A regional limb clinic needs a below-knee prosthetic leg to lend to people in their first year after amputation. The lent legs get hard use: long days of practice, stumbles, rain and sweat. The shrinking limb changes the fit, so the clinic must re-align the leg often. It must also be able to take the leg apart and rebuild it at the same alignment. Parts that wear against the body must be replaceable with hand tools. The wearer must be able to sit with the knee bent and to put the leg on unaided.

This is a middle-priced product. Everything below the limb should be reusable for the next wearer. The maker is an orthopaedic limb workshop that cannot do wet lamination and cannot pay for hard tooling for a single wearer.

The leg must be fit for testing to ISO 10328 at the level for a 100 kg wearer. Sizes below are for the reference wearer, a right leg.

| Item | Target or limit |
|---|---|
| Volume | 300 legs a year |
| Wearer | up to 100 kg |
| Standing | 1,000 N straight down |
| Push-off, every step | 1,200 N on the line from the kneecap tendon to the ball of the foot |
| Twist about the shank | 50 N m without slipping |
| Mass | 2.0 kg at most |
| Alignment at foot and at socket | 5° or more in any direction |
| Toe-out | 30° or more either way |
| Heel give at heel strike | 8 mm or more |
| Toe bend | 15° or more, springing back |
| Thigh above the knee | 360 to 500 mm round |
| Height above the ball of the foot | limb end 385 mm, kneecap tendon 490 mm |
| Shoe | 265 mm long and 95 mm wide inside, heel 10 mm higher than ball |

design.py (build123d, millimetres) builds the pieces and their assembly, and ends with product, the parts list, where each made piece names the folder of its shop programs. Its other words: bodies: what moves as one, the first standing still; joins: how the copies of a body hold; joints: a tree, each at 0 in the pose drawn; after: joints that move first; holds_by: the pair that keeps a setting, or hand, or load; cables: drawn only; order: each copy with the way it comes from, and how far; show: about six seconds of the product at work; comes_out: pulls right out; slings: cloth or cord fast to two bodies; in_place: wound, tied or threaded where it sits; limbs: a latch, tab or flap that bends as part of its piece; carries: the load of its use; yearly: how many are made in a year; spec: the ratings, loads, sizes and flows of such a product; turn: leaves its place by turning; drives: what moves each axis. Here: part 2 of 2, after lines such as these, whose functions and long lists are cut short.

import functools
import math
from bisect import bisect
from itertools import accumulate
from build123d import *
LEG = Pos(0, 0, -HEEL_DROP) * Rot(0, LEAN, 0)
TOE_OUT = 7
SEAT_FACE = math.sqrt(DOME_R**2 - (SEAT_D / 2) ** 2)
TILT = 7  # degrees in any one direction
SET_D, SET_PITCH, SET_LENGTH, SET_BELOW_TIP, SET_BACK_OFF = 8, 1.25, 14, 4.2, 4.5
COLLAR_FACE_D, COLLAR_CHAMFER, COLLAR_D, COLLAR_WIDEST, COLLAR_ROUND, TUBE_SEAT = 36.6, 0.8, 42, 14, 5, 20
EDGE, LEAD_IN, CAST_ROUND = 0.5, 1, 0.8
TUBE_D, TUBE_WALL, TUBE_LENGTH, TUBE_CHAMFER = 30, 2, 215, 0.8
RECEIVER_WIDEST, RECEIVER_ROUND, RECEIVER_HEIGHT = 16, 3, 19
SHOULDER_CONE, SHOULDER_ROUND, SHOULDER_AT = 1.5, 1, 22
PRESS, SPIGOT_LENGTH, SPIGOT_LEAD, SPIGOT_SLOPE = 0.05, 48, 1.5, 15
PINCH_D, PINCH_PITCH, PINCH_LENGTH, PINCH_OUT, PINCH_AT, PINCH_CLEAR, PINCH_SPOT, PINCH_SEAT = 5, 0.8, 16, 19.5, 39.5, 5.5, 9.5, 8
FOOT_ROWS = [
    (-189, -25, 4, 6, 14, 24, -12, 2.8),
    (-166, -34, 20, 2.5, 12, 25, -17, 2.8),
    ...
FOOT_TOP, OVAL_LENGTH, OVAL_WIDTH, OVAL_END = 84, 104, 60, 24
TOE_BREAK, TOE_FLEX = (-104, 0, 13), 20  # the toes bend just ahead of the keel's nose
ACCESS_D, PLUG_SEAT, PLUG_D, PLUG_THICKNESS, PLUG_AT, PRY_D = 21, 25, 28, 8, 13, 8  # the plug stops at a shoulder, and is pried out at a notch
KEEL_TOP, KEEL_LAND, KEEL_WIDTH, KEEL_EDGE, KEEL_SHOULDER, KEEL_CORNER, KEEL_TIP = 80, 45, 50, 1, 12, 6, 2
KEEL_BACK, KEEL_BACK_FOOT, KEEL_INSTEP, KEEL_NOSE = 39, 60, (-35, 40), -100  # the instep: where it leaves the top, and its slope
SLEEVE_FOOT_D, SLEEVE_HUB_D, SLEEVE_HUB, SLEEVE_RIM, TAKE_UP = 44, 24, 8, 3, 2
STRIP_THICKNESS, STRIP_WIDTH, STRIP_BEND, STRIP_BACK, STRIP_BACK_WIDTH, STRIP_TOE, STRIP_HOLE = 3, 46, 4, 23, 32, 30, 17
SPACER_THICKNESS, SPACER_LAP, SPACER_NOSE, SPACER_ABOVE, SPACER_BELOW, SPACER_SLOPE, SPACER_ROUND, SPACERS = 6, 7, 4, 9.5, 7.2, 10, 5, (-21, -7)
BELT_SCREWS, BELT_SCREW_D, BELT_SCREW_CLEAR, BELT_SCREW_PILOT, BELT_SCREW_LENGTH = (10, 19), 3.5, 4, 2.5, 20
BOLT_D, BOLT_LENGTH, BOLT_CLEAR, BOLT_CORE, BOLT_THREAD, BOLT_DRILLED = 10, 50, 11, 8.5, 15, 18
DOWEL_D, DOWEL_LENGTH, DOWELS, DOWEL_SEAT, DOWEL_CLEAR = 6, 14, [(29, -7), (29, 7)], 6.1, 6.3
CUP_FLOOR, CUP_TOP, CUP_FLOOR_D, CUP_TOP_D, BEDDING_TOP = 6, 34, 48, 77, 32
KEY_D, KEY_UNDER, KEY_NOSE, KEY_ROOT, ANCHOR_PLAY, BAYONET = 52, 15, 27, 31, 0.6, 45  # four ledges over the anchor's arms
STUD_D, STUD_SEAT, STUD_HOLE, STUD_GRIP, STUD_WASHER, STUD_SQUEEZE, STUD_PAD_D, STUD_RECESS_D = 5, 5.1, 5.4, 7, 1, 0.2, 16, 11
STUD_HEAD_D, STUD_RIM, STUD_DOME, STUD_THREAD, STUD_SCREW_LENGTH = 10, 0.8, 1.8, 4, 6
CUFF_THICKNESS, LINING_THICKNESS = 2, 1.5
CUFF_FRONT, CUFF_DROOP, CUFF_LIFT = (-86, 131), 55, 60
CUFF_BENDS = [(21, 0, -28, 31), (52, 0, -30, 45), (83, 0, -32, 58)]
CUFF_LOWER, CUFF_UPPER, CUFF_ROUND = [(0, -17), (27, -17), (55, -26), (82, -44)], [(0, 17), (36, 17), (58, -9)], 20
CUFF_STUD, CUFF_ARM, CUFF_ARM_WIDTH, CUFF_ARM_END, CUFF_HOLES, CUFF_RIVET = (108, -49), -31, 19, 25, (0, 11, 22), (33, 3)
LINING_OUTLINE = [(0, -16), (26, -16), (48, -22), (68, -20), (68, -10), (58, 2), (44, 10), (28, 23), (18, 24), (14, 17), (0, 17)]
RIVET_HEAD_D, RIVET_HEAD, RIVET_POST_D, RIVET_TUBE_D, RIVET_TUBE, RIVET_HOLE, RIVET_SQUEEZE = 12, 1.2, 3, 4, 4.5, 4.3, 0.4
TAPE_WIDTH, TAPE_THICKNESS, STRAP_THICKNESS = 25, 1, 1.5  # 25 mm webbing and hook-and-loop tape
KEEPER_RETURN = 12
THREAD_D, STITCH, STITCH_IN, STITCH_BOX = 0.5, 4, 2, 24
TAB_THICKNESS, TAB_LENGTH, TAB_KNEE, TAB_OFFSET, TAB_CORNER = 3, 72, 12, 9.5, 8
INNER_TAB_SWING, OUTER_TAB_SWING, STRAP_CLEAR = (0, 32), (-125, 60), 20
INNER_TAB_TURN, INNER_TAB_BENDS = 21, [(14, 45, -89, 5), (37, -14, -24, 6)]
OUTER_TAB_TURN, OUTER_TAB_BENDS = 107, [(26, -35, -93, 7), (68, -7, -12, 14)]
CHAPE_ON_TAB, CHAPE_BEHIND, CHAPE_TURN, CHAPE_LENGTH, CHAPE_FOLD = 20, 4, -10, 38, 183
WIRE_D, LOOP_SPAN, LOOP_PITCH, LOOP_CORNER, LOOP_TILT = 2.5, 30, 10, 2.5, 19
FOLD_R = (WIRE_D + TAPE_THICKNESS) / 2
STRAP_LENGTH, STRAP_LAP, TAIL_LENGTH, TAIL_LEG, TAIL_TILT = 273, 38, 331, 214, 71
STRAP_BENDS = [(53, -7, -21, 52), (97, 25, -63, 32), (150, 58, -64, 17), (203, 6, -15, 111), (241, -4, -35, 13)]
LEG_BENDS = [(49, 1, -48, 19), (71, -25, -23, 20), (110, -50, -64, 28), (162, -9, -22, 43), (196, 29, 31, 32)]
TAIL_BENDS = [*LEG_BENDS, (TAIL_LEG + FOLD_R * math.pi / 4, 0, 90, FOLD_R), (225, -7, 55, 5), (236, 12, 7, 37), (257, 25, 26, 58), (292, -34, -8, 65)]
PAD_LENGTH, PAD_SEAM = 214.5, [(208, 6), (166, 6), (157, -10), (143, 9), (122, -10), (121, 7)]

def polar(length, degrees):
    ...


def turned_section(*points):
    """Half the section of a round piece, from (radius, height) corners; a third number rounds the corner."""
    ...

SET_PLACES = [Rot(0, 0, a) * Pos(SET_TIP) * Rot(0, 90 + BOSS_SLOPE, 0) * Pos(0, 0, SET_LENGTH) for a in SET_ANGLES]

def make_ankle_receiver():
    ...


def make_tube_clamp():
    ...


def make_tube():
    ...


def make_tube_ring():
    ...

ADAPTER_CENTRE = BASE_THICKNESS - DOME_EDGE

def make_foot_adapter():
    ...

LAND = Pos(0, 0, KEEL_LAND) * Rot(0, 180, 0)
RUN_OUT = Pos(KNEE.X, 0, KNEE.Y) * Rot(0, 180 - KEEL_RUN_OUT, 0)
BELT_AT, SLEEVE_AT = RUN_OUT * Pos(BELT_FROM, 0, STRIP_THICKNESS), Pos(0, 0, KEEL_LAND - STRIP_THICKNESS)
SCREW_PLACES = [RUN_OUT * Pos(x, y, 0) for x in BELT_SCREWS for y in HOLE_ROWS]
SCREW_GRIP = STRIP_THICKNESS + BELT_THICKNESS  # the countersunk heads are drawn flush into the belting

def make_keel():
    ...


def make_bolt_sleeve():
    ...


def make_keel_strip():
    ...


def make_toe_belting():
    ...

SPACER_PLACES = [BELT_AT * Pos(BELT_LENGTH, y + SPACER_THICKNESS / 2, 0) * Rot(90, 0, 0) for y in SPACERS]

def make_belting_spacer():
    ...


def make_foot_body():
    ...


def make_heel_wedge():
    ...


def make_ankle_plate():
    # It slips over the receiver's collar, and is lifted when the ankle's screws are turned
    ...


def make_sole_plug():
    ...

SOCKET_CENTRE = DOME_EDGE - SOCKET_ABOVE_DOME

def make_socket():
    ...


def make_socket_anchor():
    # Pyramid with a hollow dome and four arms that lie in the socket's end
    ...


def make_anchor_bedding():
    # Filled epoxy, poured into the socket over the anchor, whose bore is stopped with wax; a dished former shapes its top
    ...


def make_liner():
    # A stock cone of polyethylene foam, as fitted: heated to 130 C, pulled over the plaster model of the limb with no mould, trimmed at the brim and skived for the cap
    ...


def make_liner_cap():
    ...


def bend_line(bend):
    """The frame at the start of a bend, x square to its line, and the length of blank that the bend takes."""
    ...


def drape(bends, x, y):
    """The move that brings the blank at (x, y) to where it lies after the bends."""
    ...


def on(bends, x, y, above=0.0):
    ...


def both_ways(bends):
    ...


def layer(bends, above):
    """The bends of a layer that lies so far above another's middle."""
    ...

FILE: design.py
def draped(blank, thickness, bends, holes=()):
    """A blank as it hangs: flat panels, a loft through each bend, and holes (x, y, diameter)."""
    face, reach = blank.face(), 100
    zones = [bend_line(bend) for bend in bends]
    panels = face.cut(*[line * Pos(length / 2, 0) * Face.make_rect(length, 2 * reach) for line, length in zones])
    with BuildPart() as piece:
        solids = [drape(bends, p.center().X, p.center().Y) * Solid.extrude(Pos(0, 0, -thickness / 2) * p, (0, 0, thickness)) for p in panels.faces()]
        for bend, (line, length) in zip(bends, zones):
            count, sections = max(6, round(abs(bend[2]) / 10), round(length / 2)), []
            for k in range(count + 1):
                chord = (face & line * Edge.make_line((length * k / count, -reach), (length * k / count, reach))).edge()
                a, b = sorted((chord @ 0, chord @ 1), key=lambda p: (line.inverse() * Pos(p)).position.Y)
                up = Vector(0, 0, thickness / 2)
                sections.append(drape(bends, a.X, a.Y) * Wire.make_polygon([a - up, b - up, b + up, a + up]))
            solids.append(Solid.make_loft(sections))
        add(solids[0].fuse(*solids[1:], tol=1e-4))
        for x, y, d in holes:
            with Locations(on(bends, x, y)):
                Hole(d / 2, thickness)
    return piece.part


def tape(start, end):
    with BuildSketch() as blank:
        with Locations((start, 0)):
            Rectangle(end - start, TAPE_WIDTH, align=(Align.MIN, Align.CENTER))
    return blank.sketch


def symmetric(half, radii):
    """A blank from its right half's corners, which begin and end on the centre line."""
    corners = [Vector(p) for p in half[1:-1]]
    with BuildSketch() as blank:
        with BuildLine():
            Polyline(*corners, *[(-p.X, p.Y) for p in corners[::-1]], close=True)
        make_face()
        for corner, radius in zip(corners, radii):
            fillet([blank.vertices().sort_by_distance((side * corner.X, corner.Y, 0))[0] for side in (1, -1)], radius)
    return blank.sketch


def cuff_blank():
    end, across = Vector(CUFF_STUD) + polar(CUFF_ARM_END, CUFF_ARM), polar(CUFF_ARM_WIDTH / 2, CUFF_ARM + 90)
    return symmetric([*CUFF_LOWER, end - across, end + across, *CUFF_UPPER[::-1]], [CUFF_ROUND] * 3 + [4, 4] + [CUFF_ROUND] * 2)


CUFF_DRAPE = both_ways(CUFF_BENDS)
CUFF_PUNCHES = [(side * p.X, p.Y, d) for side in (1, -1) for p, d in [(Vector(CUFF_RIVET), RIVET_HOLE), *[(Vector(CUFF_STUD) - polar(along, CUFF_ARM), STUD_HOLE) for along in CUFF_HOLES]]]
LINING_BELOW = -(CUFF_THICKNESS + LINING_THICKNESS) / 2
LINING_DRAPE = both_ways(layer(CUFF_BENDS[:2], LINING_BELOW))
LINING_PUNCHES = [(side * (CUFF_RIVET[0] - LINING_BELOW * math.radians(CUFF_BENDS[0][2])), CUFF_RIVET[1], RIVET_HOLE) for side in (1, -1)]


def make_cuff():
    return draped(cuff_blank(), CUFF_THICKNESS, CUFF_DRAPE, CUFF_PUNCHES)


def lining_blank():
    return symmetric(LINING_OUTLINE, [CUFF_ROUND, CUFF_ROUND, 4, 5, 10, 10, 8, 4, 2])


def make_cuff_lining():
    return draped(lining_blank(), LINING_THICKNESS, LINING_DRAPE, LINING_PUNCHES)


KEEPER_R = (CUFF_THICKNESS + LINING_THICKNESS + TAPE_THICKNESS) / 2
KEEPER_DRAPE = both_ways([(CUFF_UPPER[0][1] + KEEPER_R * math.pi / 2, 0, -180, KEEPER_R)])


def keeper_blank():
    half = CUFF_UPPER[0][1] + KEEPER_R * math.pi + KEEPER_RETURN
    return tape(-half, half)


def make_front_webbing():
    return draped(keeper_blank(), TAPE_THICKNESS, KEEPER_DRAPE)


def tab_blank(side):
    """A strap tab: a round eye on a neck that leaves the strap's line toward that side."""
    eye, half = Vector(0, side * TAB_OFFSET), TAPE_WIDTH / 2
    neck = (Vector(TAB_KNEE, 0) - eye).normalized()
    across = Vector(-neck.Y, neck.X) * half
    knee = Vector((across.X * half) / (across.Y + half), half)
    knees = [Vector(TAB_KNEE, 0) + knee, Vector(TAB_KNEE, 0) - knee]
    with BuildSketch() as blank:
        with BuildLine():
            Polyline(eye + across, knees[0], (TAB_LENGTH, half), (TAB_LENGTH, -half), knees[1], eye - across)
            ThreePointArc(eye - across, eye - neck * half, eye + across)
        make_face()
        fillet([*blank.vertices().group_by(Axis.X)[-1], *[blank.vertices().sort_by_distance(k)[0] for k in knees]], TAB_CORNER)
    return blank.sketch


def tab_punches(side):
    return [(0, side * TAB_OFFSET, RIVET_HOLE)]


def make_inner_tab():
    return draped(tab_blank(-1), TAB_THICKNESS, INNER_TAB_BENDS, tab_punches(-1))


def make_outer_tab():
    return draped(tab_blank(1), TAB_THICKNESS, OUTER_TAB_BENDS, tab_punches(1))


CHAPE_TURNED = FOLD_R * math.radians(CHAPE_FOLD)
CHAPE_BLANK = 2 * CHAPE_LENGTH + CHAPE_TURNED
CHAPE_DRAPE = [(CHAPE_LENGTH + CHAPE_TURNED / 2, 0, CHAPE_FOLD, FOLD_R)]


def chape_blank():
    return tape(0, CHAPE_BLANK)


def make_loop_chape():
    return draped(chape_blank(), TAPE_THICKNESS, CHAPE_DRAPE)


def make_hook_tail():
    return draped(tape(0, TAIL_LENGTH), TAPE_THICKNESS, TAIL_BENDS)


def make_thigh_strap():
    return draped(tape(0, STRAP_LENGTH), STRAP_THICKNESS, STRAP_BENDS)


PAD_DRAPE = layer(LEG_BENDS, TAPE_THICKNESS)


def make_strap_pad():
    return draped(tape(0, PAD_LENGTH), TAPE_THICKNESS, PAD_DRAPE)


# Places in the socket's frame
CUFF_AT = Pos(CUFF_FRONT[0], 0, CUFF_FRONT[1]) * Rot(0, -CUFF_DROOP, 0) * Plane(origin=(0, 0, 0), x_dir=(0, -1, 0), z_dir=(-1, 0, 0)).location
STUD_PLACES = [CUFF_AT * on(CUFF_DRAPE, side * CUFF_STUD[0], CUFF_STUD[1]) for side in (1, -1)]
RIVET_PLACES = [CUFF_AT * on(CUFF_DRAPE, side * CUFF_RIVET[0], CUFF_RIVET[1], (CUFF_THICKNESS + TAB_THICKNESS) / 2) for side in (1, -1)]
INNER_TAB_AT = RIVET_PLACES[0] * Rot(0, 0, INNER_TAB_TURN) * Pos(0, TAB_OFFSET)
OUTER_TAB_AT = RIVET_PLACES[1] * Rot(0, 0, OUTER_TAB_TURN) * Pos(0, -TAB_OFFSET)
CHAPE_AT = INNER_TAB_AT * on(INNER_TAB_BENDS, CHAPE_ON_TAB, 0, (TAB_THICKNESS + TAPE_THICKNESS) / 2) * Rot(0, 0, CHAPE_TURN) * Pos(-CHAPE_BEHIND, 0)
LOOP_AT = CHAPE_AT * Pos(CHAPE_LENGTH, 0, FOLD_R) * Rot(0, -LOOP_TILT, 0)
TAIL_AT = LOOP_AT * Pos(LOOP_PITCH, 0) * Rot(0, TAIL_TILT, 0) * Rot(0, 0, 180) * on(LEG_BENDS, TAIL_LEG, 0, FOLD_R).inverse()
STRAP_AT = TAIL_AT * Pos(STRAP_LAP, 0, -(TAPE_THICKNESS + STRAP_THICKNESS) / 2) * Rot(0, 0, 180)
PAD_AT = TAIL_AT * Pos(0, 0, TAPE_THICKNESS)
RIVET_GRIP = TAB_THICKNESS + CUFF_THICKNESS + LINING_THICKNESS
STUD_FACE = CUFF_THICKNESS / 2 - STUD_SQUEEZE  # each screw is tightened on its barrel's end, and the leather is only just gripped
STUD_FLOOR = STUD_FACE + STUD_WASHER - STUD_GRIP
POST_PLACES = [STUD_PLACES[0] * Pos(0, 0, STUD_FACE), STUD_PLACES[1] * Pos(0, 0, STUD_FLOOR) * Rot(180, 0, 0)]
STUD_SCREW_PLACES = [place * Pos(0, 0, -STUD_GRIP) * Rot(180, 0, 0) for place in POST_PLACES]


# ---- Bought parts

def socket_screw(d, length, head_d, head, key):
    with BuildPart() as screw:
        top = [(head_d / 2, 0), (head_d / 2, 0.9 * head), (head_d / 2 - 0.1 * head, head)] if head else [(d / 2 - 0.6, 0)]
        shank = [(d / 2 - 0.6, -length), (d / 2, 0.6 - length), (d / 2, 0 if head else -0.6)]
        revolve(turned_section((0, -length), *shank, *top, (0, head)), Axis.Z)
        with BuildSketch(Plane.XY.offset(head)):
            RegularPolygon(key / 2, 6, major_radius=False)
        extrude(amount=-0.55 * d, mode=Mode.SUBTRACT)
    return screw.part


def washer(bore, d, thickness):
    with BuildPart() as ring:
        revolve(turned_section((bore / 2, 0), (d / 2, 0), (d / 2, thickness), (bore / 2, thickness)), Axis.Z)
    return ring.part


def domed_head(d, height):
    with BuildPart() as head:
        with BuildSketch(Plane.XZ):
            with BuildLine():
                Polyline((0, height), (0, 0), (d / 2, 0))
                RadiusArc((d / 2, 0), (0, height), -(d * d / 4 + height * height) / (2 * height))
            make_face()
        revolve(axis=Axis.Z)
    return head.part


def make_set_screw():
    return socket_screw(SET_D, SET_LENGTH, SET_D, 0, 4)


def make_pinch_screw():
    return socket_screw(PINCH_D, PINCH_LENGTH, 8.5, 5, 4)


def button_screw(d, length, head_d, head, key):
    with BuildPart() as screw:
        lead = min(0.6, 0.12 * d)
        revolve(turned_section((0, -length), (d / 2 - lead, -length), (d / 2, lead - length), (d / 2, 0), (head_d / 2, 0), (head_d / 2, 0.15 * head), (0.455 * head_d, 0.4 * head),
                               (0.2 * head_d, head), (0, head)), Axis.Z)
        with BuildSketch(Plane.XY.offset(head)):
            RegularPolygon(key / 2, 6, major_radius=False)
        extrude(amount=-0.6 * head, mode=Mode.SUBTRACT)
    return screw.part


def make_foot_bolt():
    return button_screw(BOLT_D, BOLT_LENGTH, 17.5, 5.5, 6)


def make_belting_screw():
    r = BELT_SCREW_D / 2
    with BuildPart() as screw:
        revolve(turned_section((0, -BELT_SCREW_LENGTH), (0.15, -BELT_SCREW_LENGTH), (r, 4.2 - BELT_SCREW_LENGTH), (r, -r), (2 * r, 0), (0, 0)), Axis.Z)
    return screw.part


def make_dowel():
    with BuildPart() as dowel:
        Cylinder(DOWEL_D / 2, DOWEL_LENGTH, align=(Align.CENTER, Align.CENTER, Align.MIN))
        chamfer(dowel.edges().filter_by(GeomType.CIRCLE), 0.6)
    return dowel.part


def make_cuff_stud():
    with BuildPart() as stud:
        Cylinder(STUD_D / 2, STUD_GRIP, align=(Align.CENTER, Align.CENTER, Align.MAX))
        Hole(STUD_THREAD / 2, STUD_GRIP)
        Cylinder(STUD_HEAD_D / 2, STUD_RIM, align=(Align.CENTER, Align.CENTER, Align.MIN))
        with Locations((0, 0, STUD_RIM)):
            add(domed_head(STUD_HEAD_D, STUD_DOME))
    return stud.part


def make_stud_screw():
    return button_screw(STUD_THREAD, STUD_SCREW_LENGTH, 7.6, 2.2, 2.5)


def make_rivet_cap():
    with BuildPart() as cap:
        revolve(turned_section((RIVET_POST_D / 2, 0), (RIVET_TUBE_D / 2, 0), (RIVET_TUBE_D / 2, -RIVET_TUBE), (RIVET_POST_D / 2, -RIVET_TUBE)), Axis.Z)
        add(domed_head(RIVET_HEAD_D, RIVET_HEAD))
    return cap.part


def make_rivet_post():
    with BuildPart() as post:
        Cylinder(RIVET_POST_D / 2, RIVET_GRIP - RIVET_SQUEEZE - EDGE, align=(Align.CENTER, Align.CENTER, Align.MAX))
        add(domed_head(RIVET_HEAD_D, RIVET_HEAD))
    return post.part


def make_strap_loop():
    with BuildPart() as loop:
        with BuildSketch(mode=Mode.PRIVATE) as path:
            RectangleRounded(LOOP_PITCH, LOOP_SPAN, LOOP_CORNER, align=(Align.MIN, Align.CENTER))
        with BuildSketch(Plane.XZ):
            Circle(WIRE_D / 2)
        sweep(path=path.sketch.wire())
    return loop.part


# The chain of frames from the foot up
ANKLE = LEG * Pos(0, 0, KEEL_TOP + ADAPTER_CENTRE)
RECEIVER = ANKLE * Pos(0, 0, SEAT_FACE)
TUBE = RECEIVER * Pos(0, 0, SHOULDER_AT)
CLAMP = TUBE * Pos(0, 0, TUBE_LENGTH + TUBE_SEAT) * Rot(0, 0, TOE_OUT) * Rot(180, 0, 0)
PINCH = CLAMP * Pos(-PINCH_OUT, PINCH_SEAT, PINCH_AT) * Rot(-90, 0, 0)
UPPER_PYRAMID = CLAMP * Pos(0, 0, -SEAT_FACE) * Rot(180, 0, 0)
SOCKET = UPPER_PYRAMID * Pos(0, 0, -SOCKET_CENTRE)

if __name__ == "__main__":
    set_screw, belting_screw, stud, stud_washer = make_set_screw(), make_belting_screw(), make_cuff_stud(), washer(5.3, 10, STUD_WASHER)
    spacer, dowel, stud_screw, rivet_cap, rivet_post = make_belting_spacer(), make_dowel(), make_stud_screw(), make_rivet_cap(), make_rivet_post()
    assembly = Compound(children=[
        LEG * make_foot_body(),  # Foot body-1
        LEG * make_heel_wedge(),  # Heel wedge-1
        LEG * make_keel(),  # Keel-1
        LEG * SLEEVE_AT * make_bolt_sleeve(),  # Bolt sleeve-1
        LEG * make_keel_strip(),  # Keel strip-1
        LEG * BELT_AT * make_toe_belting(),  # Toe belting-1
        *[LEG * place * spacer for place in SPACER_PLACES],  # Belting spacer
        *[LEG * place * Pos(0, 0, SCREW_GRIP) * belting_screw for place in SCREW_PLACES],  # Belting screw
        LEG * Pos(0, 0, PLUG_AT) * make_sole_plug(),  # Sole plug-1
        LEG * Pos(0, 0, FOOT_TOP) * make_ankle_plate(),  # Ankle plate-1
        LEG * Pos(0, 0, KEEL_TOP) * make_foot_adapter(),  # Foot adapter-1
        *[LEG * Pos(x, y, FOOT_TOP - DOWEL_LENGTH) * dowel for x, y in DOWELS],  # Dowel
        LEG * LAND * Pos(0, 0, STRIP_THICKNESS + SLEEVE_HUB) * washer(10.5, 20, 2),  # Bolt washer-1
        LEG * LAND * Pos(0, 0, STRIP_THICKNESS + SLEEVE_HUB + 2) * make_foot_bolt(),  # Foot bolt-1
        RECEIVER * make_ankle_receiver(),  # Ankle receiver-1
        RECEIVER * Pos(0, 0, RECEIVER_HEIGHT) * make_tube_ring(),  # Tube ring-1
        TUBE * make_tube(),  # Tube-1
        CLAMP * make_tube_clamp(),  # Tube clamp-1
        *[collar * place * set_screw for collar in (RECEIVER, CLAMP) for place in SET_PLACES],  # Set screw
        PINCH * washer(5.3, 9, 1),  # Pinch washer-1
        PINCH * Pos(0, 0, 1) * make_pinch_screw(),  # Pinch screw-1
        SOCKET * make_socket_anchor(),  # Socket anchor-1
        SOCKET * make_anchor_bedding(),  # Anchor bedding-1
        SOCKET * make_socket(),  # Socket-1
        SOCKET * make_liner(),  # Liner-1
        SOCKET * make_liner_cap(),  # Liner cap-1
        *[SOCKET * place * stud for place in POST_PLACES],  # Cuff stud
        *[SOCKET * place * Pos(0, 0, -STUD_WASHER) * stud_washer for place in STUD_SCREW_PLACES],  # Stud washer
        *[SOCKET * place * stud_screw for place in STUD_SCREW_PLACES],  # Stud screw
        SOCKET * CUFF_AT * make_cuff(),  # Cuff-1
        SOCKET * CUFF_AT * Pos(0, 0, LINING_BELOW) * make_cuff_lining(),  # Cuff lining-1
        SOCKET * CUFF_AT * Pos(0, 0, (CUFF_THICKNESS + TAPE_THICKNESS) / 2) * Rot(0, 0, 90) * make_front_webbing(),  # Front webbing-1
        *[SOCKET * place * Pos(0, 0, TAB_THICKNESS / 2 - RIVET_SQUEEZE) * rivet_cap for place in RIVET_PLACES],  # Rivet cap
        *[SOCKET * place * Pos(0, 0, TAB_THICKNESS / 2 - RIVET_GRIP) * Rot(180, 0, 0) * rivet_post for place in RIVET_PLACES],  # Rivet post
        SOCKET * INNER_TAB_AT * make_inner_tab(),  # Inner tab-1
        SOCKET * OUTER_TAB_AT * make_outer_tab(),  # Outer tab-1
        SOCKET * CHAPE_AT * make_loop_chape(),  # Loop chape-1
        SOCKET * LOOP_AT * make_strap_loop(),  # Strap loop-1
        SOCKET * TAIL_AT * make_hook_tail(),  # Hook tail-1
        SOCKET * STRAP_AT * make_thigh_strap(),  # Thigh strap-1
        SOCKET * PAD_AT * make_strap_pad(),  # Strap pad-1
    ])


def made(name, material, finish, **more):
    return {name: {"folder": name.lower().replace(" ", "_"), "material": material, "finish": finish, **more}}


def copies(name, count):
    return [f"{name}-{k + 1}" for k in range(count)]


def axis(frame):
    return {"at": tuple(frame.position), "axis": tuple(frame.z_axis.direction)}


def put(names, frame, travel):
    return {"put": names, "from": tuple(frame.z_axis.direction), "travel": travel}


def backed_off(screws):
    return {name: SET_TURN for name in screws}


def stitches(body, place, bends, thickness, path, colour="#d9dcc6"):
    """A row of thread along a path of the blank, on the draped piece's face; a negative thickness puts it on the back."""
    count, above, through = round(path.length / STITCH), (thickness + math.copysign(THREAD_D, thickness)) / 2, []
    for k in range(count + 1):
        p, heading = path @ (k / count), path % (k / count)
        here = SOCKET * place * on(bends, p.X, p.Y, above) * Rot(0, 0, math.degrees(math.atan2(heading.Y, heading.X)))
        through.append([body, tuple(here.position), tuple(here.x_axis.direction)])
    return {"d": THREAD_D, "finish": f"{colour} fabric", "through": through}


def z_stitch(start, end):
    half = TAPE_WIDTH / 2 - STITCH_IN
    corners = [(start, half), (start, -half), (end, half), (end, -half)]
    return [Edge.make_line(a, b) for a, b in zip(corners, corners[1:])]


def edge_stitch(blank):
    return blank.wire().offset_2d(-STITCH_IN)


def set_screw_joint(name, body, frame):
    return {"name": name, "type": "screw", "on": body, "moves": name, **axis(frame), "pitch": SET_PITCH, "range": [0, 360 * (SET_LENGTH + 1) / SET_PITCH], "comes_out": True}


ANKLE_SCREWS = [f"ankle screw {side}" for side in ("back", "outer", "front", "inner")]
SOCKET_SCREWS = [f"socket screw {side}" for side in ("back", "inner", "front", "outer")]
SET_TURN, PINCH_TURN = 360 * SET_BACK_OFF / SET_PITCH, 360
PYRAMID_RANGE = {"tilt": [-TILT, TILT], "lean": [-TILT, TILT], "turn": [-5, 5]}  # the turn is only the play between loosened screws
TENDON, BALL = (SOCKET * Pos(-55, 0, 150)).position, (LEG * Pos(KEEL_NOSE, 0, 0)).position  # the line of the weight at push-off, through the tendon's bar
SKIN, LINER_FOAM, LEATHER = "#e0c7b7 plastic", "#d48c68 plastic", "#878d74 leather"
product = {
    "name": "Modular below-knee prosthesis",
    "yearly": 300,
    "pieces": {
        **made("Foot body", "foam", SKIN),  # dense polyurethane with its own skin
        **made("Heel wedge", "foam", SKIN),  # lighter, softer polyurethane
        **made("Keel", "maple", "maple"),
        **made("Bolt sleeve", "aluminium 7075-T6", "aluminium"),
        **made("Keel strip", "aluminium 5052-H32", "aluminium"),
        **made("Toe belting", "rubber NR", "black rubber"),  # rubber with plies of canvas
        **made("Belting spacer", "foam", SKIN),  # cured sheet of the foot's polyurethane
        **made("Sole plug", "rubber EPDM", SKIN),

        **made("Ankle plate", "foam", "#dcbf9c plastic"),
        **made("Foot adapter", "stainless steel 17-4 PH", "stainless steel"),
        **made("Ankle receiver", "stainless steel 17-4 PH", "stainless steel"),
        **made("Tube ring", "PA6", "#cfd0a8 plastic"),
        **made("Tube", "aluminium 7075-T6", "aluminium"),
        **made("Tube clamp", "stainless steel 17-4 PH", "stainless steel"),
        **made("Socket anchor", "stainless steel 17-4 PH", "stainless steel"),
        **made("Socket", "PA12", "#683222 paint"),
        **made("Liner cap", "foam", LINER_FOAM),  # closed-cell polyethylene, like the liner
        **made("Cuff", "leather", LEATHER),
        **made("Cuff lining", "leather", "#bdb49e leather"),
        **made("Front webbing", "fabric", "#77797a fabric"),
        **made("Inner tab", "leather", LEATHER),
        **made("Outer tab", "leather", LEATHER),
        **made("Loop chape", "fabric", "#e8ecec fabric"),
        **made("Hook tail", "fabric", "#dce4e6 fabric"),  # hook tape
        **made("Thigh strap", "fabric", "#a08c64 fabric"),  # loop tape with its pile outward
        **made("Strap pad", "fabric", "#c4b583 fabric"),  # hook tape, which takes the loop's wear
        "Anchor bedding": {"bought": "epoxy casting resin, filled with glass microspheres", "finish": "#c9b98c plastic", "material": "resin", "grams": 49},
        "Liner": {"bought": "prosthetic liner cone of closed-cell polyethylene foam, 5 mm, Shore A 35 to 40, 425 tall, 390 to 190 round; shaped hot on the limb's model",
                  "finish": LINER_FOAM, "material": "foam", "grams": 35},
        "Belting screw": {"bought": "WOOD 3.5x20"},
        "Dowel": {"bought": "ISO2338 6x14"},
        "Bolt washer": {"bought": "ISO7089 M10"},
        "Foot bolt": {"bought": "ISO7380 M10x50"},  # class 10.9
        "Set screw": {"bought": "ISO4026 M8x14", "finish": "zinc steel"},  # class 45H, with thread locker
        "Pinch washer": {"bought": "small washer M5, ISO 7092", "finish": "zinc steel", "material": "steel", "grams": 0.3},
        "Pinch screw": {"bought": "ISO4762 M5x16", "finish": "zinc steel"},  # class 12.9, with thread locker
        "Cuff stud": {"bought": "binding post 5 x 7 with a plain barrel and a knurled rim, tapped M4", "finish": "nickel", "material": "brass", "grams": 1.5,
                      "threads": [{"male": False, "d": STUD_THREAD, "pitch": 0.7, "from": [0, 0, -STUD_GRIP], "to": [0, 0, 0]}]},
        "Stud washer": {"bought": "ISO7089 M5"},
        "Stud screw": {"bought": "ISO7380 M4x6", "finish": "stainless steel"},  # with low-strength thread locker
        "Strap loop": {"bought": "welded wire loop for 25 mm webbing", "finish": "nickel", "material": "steel", "grams": 2.9},
        "Rivet cap": {"bought": "cap of a 12 mm double-cap rivet", "finish": "nickel", "material": "brass", "grams": 0.6},
        "Rivet post": {"bought": "post of a 12 mm double-cap rivet", "finish": "nickel", "material": "brass", "grams": 0.6},
    },
    "bodies": {
        "foot": [],
        "pylon": ["Ankle receiver-1", "Tube ring-1", "Tube-1"],
        **{name: [f"Set screw-{k + 1}"] for k, name in enumerate(ANKLE_SCREWS + SOCKET_SCREWS)},
        "clamp": ["Tube clamp-1", "Pinch washer-1"],
        "pinch screw": ["Pinch screw-1"],
        "socket": ["Socket anchor-1", "Anchor bedding-1", "Socket-1", "Liner-1", "Liner cap-1", *copies("Cuff stud", 2), *copies("Stud washer", 2), *copies("Stud screw", 2)],
        "cuff": ["Cuff-1", "Cuff lining-1", "Front webbing-1", *copies("Rivet cap", 2), *copies("Rivet post", 2)],
        "inner tab": ["Inner tab-1", "Loop chape-1", "Strap loop-1", "Hook tail-1", "Thigh strap-1", "Strap pad-1"],
        "outer tab": ["Outer tab-1"],
    },
    "joins": [
        ["Keel strip-1", "Keel-1", "glue"], ["Toe belting-1", "Keel strip-1", "glue"], *[[dowel, "Foot adapter-1", "glue"] for dowel in copies("Dowel", 2)],
        ["Foot body-1", "Keel-1", "overmould"], ["Foot body-1", "Toe belting-1", "overmould"],
        *[[spacer, "Toe belting-1", "glue"] for spacer in copies("Belting spacer", len(SPACERS))],
        ["Heel wedge-1", "Foot body-1", "glue"], ["Ankle plate-1", "Foot adapter-1", "press"], ["Sole plug-1", "Heel wedge-1", "press"],
        ["Tube-1", "Ankle receiver-1", "press"], ["Tube ring-1", "Ankle receiver-1", "glue"],
        ["Socket anchor-1", "Socket-1", "glue"], ["Anchor bedding-1", "Socket-1", "glue"], ["Anchor bedding-1", "Socket anchor-1", "glue"],
        ["Liner cap-1", "Liner-1", "glue"], ["Liner-1", "Socket-1", "rests"], ["Cuff stud-2", "Socket-1", "glue"],
        ["Cuff lining-1", "Cuff-1", "sew"], ["Front webbing-1", "Cuff-1", "sew"],
        *[[f"Rivet cap-{k}", f"Rivet post-{k}", "crimp"] for k in (1, 2)],
        ["Loop chape-1", "Inner tab-1", "sew"],
        ["Hook tail-1", "Strap loop-1", "tie"],  # only folded round the loop's bar: it slides there, and its hooks hold on the strap
        ["Thigh strap-1", "Outer tab-1", "sew"], ["Strap pad-1", "Hook tail-1", "sew"], ["Thigh strap-1", "Hook tail-1", "sew"],
    ],
    # Each pyramid is held by all four of its screws, of which one is named
    "joints": [
        {"name": "ankle", "type": "ball", "on": "foot", "moves": "pylon", **axis(ANKLE), "range": PYRAMID_RANGE, "after": backed_off(ANKLE_SCREWS), "holds_by": ["Set screw-1", "Foot adapter-1"]},
        *[set_screw_joint(name, "pylon", RECEIVER * place) for name, place in zip(ANKLE_SCREWS, SET_PLACES)],
        {"name": "twist", "type": "hinge", "on": "pylon", "moves": "clamp", **axis(TUBE * Pos(0, 0, TUBE_LENGTH - 15)), "after": {"pinch screw": PINCH_TURN}, "holds_by": ["Tube clamp-1", "Tube-1"]},
        {"name": "pinch screw", "type": "screw", "on": "clamp", "moves": "pinch screw", **axis(PINCH), "pitch": PINCH_PITCH, "range": [0, 360 * PINCH_LENGTH / PINCH_PITCH], "comes_out": True},
        *[set_screw_joint(name, "clamp", CLAMP * place) for name, place in zip(SOCKET_SCREWS, SET_PLACES)],
        {"name": "socket", "type": "ball", "on": "clamp", "moves": "socket", **axis(UPPER_PYRAMID), "range": PYRAMID_RANGE, "after": backed_off(SOCKET_SCREWS), "holds_by": ["Set screw-5", "Socket anchor-1"]},
        {"name": "cuff", "type": "hinge", "on": "socket", "moves": "cuff", **axis(SOCKET * STUD_PLACES[1]), "range": [0, CUFF_LIFT], "after": {"inner tab": STRAP_CLEAR}, "holds_by": ["Cuff-1", "Stud washer-2"]},
        {"name": "inner tab", "type": "hinge", "on": "cuff", "moves": "inner tab", **axis(SOCKET * RIVET_PLACES[0]), "range": INNER_TAB_SWING, "holds_by": ["Inner tab-1", "Rivet cap-1"]},
        {"name": "outer tab", "type": "hinge", "on": "cuff", "moves": "outer tab", **axis(SOCKET * RIVET_PLACES[1]), "range": OUTER_TAB_SWING, "holds_by": ["Outer tab-1", "Rivet cap-2"]},
    ],
    "drives": [],  # the leg is passive: its angles are set by hand and locked, and the wearer moves it
    "limbs": [{"name": "toes", "of": "Foot body-1", "box": [(FOOT_ROWS[0][0] - 5, -OVAL_WIDTH, -5), (TOE_BREAK[0], OVAL_WIDTH, KEEL_LAND)], "at": TOE_BREAK, "axis": (0, 1, 0), "range": [0, TOE_FLEX]}],
    "slings": [["Thigh strap-1", "outer tab", "inner tab"]],
    "cables": [
        stitches("cuff", CUFF_AT, CUFF_DRAPE, CUFF_THICKNESS, edge_stitch(cuff_blank())),
        stitches("inner tab", INNER_TAB_AT, INNER_TAB_BENDS, TAB_THICKNESS, edge_stitch(tab_blank(-1))),
        stitches("outer tab", OUTER_TAB_AT, OUTER_TAB_BENDS, TAB_THICKNESS, edge_stitch(tab_blank(1))),
        *[stitches("inner tab", CHAPE_AT, CHAPE_DRAPE, -TAPE_THICKNESS, row) for row in z_stitch(CHAPE_BLANK - STITCH_BOX, CHAPE_BLANK - STITCH)],
        *[stitches("inner tab", STRAP_AT, STRAP_BENDS, STRAP_THICKNESS, row) for row in z_stitch(STRAP_LENGTH - STITCH_BOX, STRAP_LENGTH - STITCH)],
        *[stitches("inner tab", STRAP_AT, STRAP_BENDS, -STRAP_THICKNESS, row) for row in z_stitch(STITCH, STRAP_LAP - STITCH)],
        stitches("inner tab", PAD_AT, PAD_DRAPE, TAPE_THICKNESS, edge_stitch(tape(0, PAD_LENGTH - STITCH)), "#c4b583"),
        *[stitches("inner tab", PAD_AT, PAD_DRAPE, TAPE_THICKNESS, Edge.make_line(a, b), "#2b2526") for a, b in zip(PAD_SEAM, PAD_SEAM[1:])],
    ],
    "order": [
        {"group": "keel", "steps": [
            {"put": ["Keel-1"]},
            put(["Keel strip-1"], LEG * RUN_OUT, 40),
            put(["Bolt sleeve-1"], LEG * LAND, 60),
            put(["Toe belting-1"], LEG * RUN_OUT, 30),
            put(copies("Belting screw", 4), LEG * RUN_OUT, 25),
            put(copies("Belting spacer", len(SPACERS)), LEG * RUN_OUT * Rot(0, 90, 0), 15)]},
        {"put": ["@keel"]},
        put(["Foot body-1"], LEG * LAND, 90),
        put(["Heel wedge-1"], LEG * LAND, 70),
        {"group": "adapter", "steps": [{"put": ["Foot adapter-1"]}, put(copies("Dowel", 2), LEG * LAND, 15)]},
        put(["@adapter"], LEG, 25),
        put(["Bolt washer-1"], LEG * LAND, 60),
        put(["Foot bolt-1"], LEG * LAND, 80),
        put(["Sole plug-1"], LEG * LAND, 20),
        {"group": "pylon", "steps": [{"put": ["Ankle receiver-1"]}, put(["Tube ring-1"], LEG, SPIGOT_LENGTH + 10), put(["Tube-1"], LEG, SPIGOT_LENGTH + 5)]},
        put(["@pylon"], LEG, 30),
        *[put([f"Set screw-{k + 1}"], RECEIVER * place, 15) for k, place in enumerate(SET_PLACES)],
        put(["Ankle plate-1"], LEG, TUBE_LENGTH + 45),
        put(["Tube clamp-1"], LEG, 35),
        put(["Pinch washer-1"], PINCH, 15),
        put(["Pinch screw-1"], PINCH, 25),
        {"group": "cuff", "steps": [
            {"put": ["Cuff-1"]},
            put(["Cuff lining-1"], SOCKET * CUFF_AT * Rot(180, 0, 0), 110),
            {"put": ["Front webbing-1"], "in_place": "wound"},  # folded round the cuff and sewn
            *[put([f"Rivet post-{k + 1}"], SOCKET * place * Rot(180, 0, 0), 12) for k, place in enumerate(RIVET_PLACES)],
            {"group": "chape", "steps": [{"put": ["Strap loop-1"]}, {"put": ["Loop chape-1"], "in_place": "threaded"}]},
            {"group": "inner tab", "steps": [{"put": ["Inner tab-1"]}, put(["@chape"], SOCKET * CHAPE_AT, 15)]},
            put(["@inner tab"], SOCKET * RIVET_PLACES[0], 60),
            put(["Outer tab-1"], SOCKET * RIVET_PLACES[1], 50),
            *[put([f"Rivet cap-{k + 1}"], SOCKET * place, 12) for k, place in enumerate(RIVET_PLACES)]]},
        {"group": "socket", "steps": [
            {"put": ["Socket-1"]},
            {**put(["Socket anchor-1"], LEG, 230), "turn": {**axis(SOCKET), "angle": BAYONET}},
            {"put": ["Anchor bedding-1"], "in_place": "poured"},
            put(["@cuff"], SOCKET * Rot(0, -90, 0), 120),
            *[put([f"{name}-{k + 1}"], SOCKET * places[k], 15)  # the inner screw is driven through the outer stud's empty seat
              for k in range(2) for name, places in (("Cuff stud", POST_PLACES), ("Stud washer", STUD_SCREW_PLACES), ("Stud screw", STUD_SCREW_PLACES))],
            {"group": "liner", "steps": [{"put": ["Liner-1"]}, put(["Liner cap-1"], LEG * LAND, 15)]},
            put(["@liner"], LEG, 200)]},
        put(["@socket"], LEG, 30),
        *[put([f"Set screw-{k + 5}"], CLAMP * place, 15) for k, place in enumerate(SET_PLACES)],
        # Strap, pad and tail are sewn to the outer tab on the bench, and only laid round the brim and threaded here
        {"put": ["Thigh strap-1"], "in_place": "wound"},
        {"put": ["Hook tail-1"], "in_place": "threaded"},
        {"put": ["Strap pad-1"], "in_place": "wound"},
    ],
    "show": [
        {"move": {**backed_off(ANKLE_SCREWS + SOCKET_SCREWS), "pinch screw": PINCH_TURN}, "seconds": 0.4},
        {"move": {"ankle.lean": -TILT, "socket.lean": TILT}, "seconds": 0.6},
        {"move": {"ankle.lean": TILT, "socket.lean": -TILT}, "seconds": 0.8},
        {"move": {"ankle.lean": 0, "socket.lean": 0, "ankle.tilt": -4, "socket.tilt": TILT, "twist": -30}, "seconds": 0.7},
        {"move": {"ankle.tilt": 4, "socket.tilt": -TILT, "twist": 40}, "seconds": 0.9},
        {"move": {"ankle.tilt": 0, "socket.tilt": 0, "twist": 0}, "seconds": 0.6},
        {"move": {name: 0 for name in [*ANKLE_SCREWS, *SOCKET_SCREWS, "pinch screw"]}, "seconds": 0.4},
        {"move": {"cuff": CUFF_LIFT / 2, "toes": TOE_FLEX, "inner tab": 5, "outer tab": 5}, "seconds": 0.9},
        {"move": {"cuff": 0, "toes": 0, "inner tab": 0, "outer tab": 0}, "seconds": 0.8},
    ],
    "carries": [{"on": ["Socket-1"], "newtons": 1000}],
    "spec": {"grams": 1500, "loads": [
        {"on": "Socket-1", "newtons": 1000, "way": (0, 0, -1), "at": tuple((SOCKET * Pos(0, 0, CUP_TOP)).position)},  # standing
        {"on": "Socket-1", "newtons": 1200, "way": tuple((BALL - TENDON).normalized()), "at": tuple(TENDON)},  # push-off
        {"joint": "twist", "newton_metres": 50}]},
}
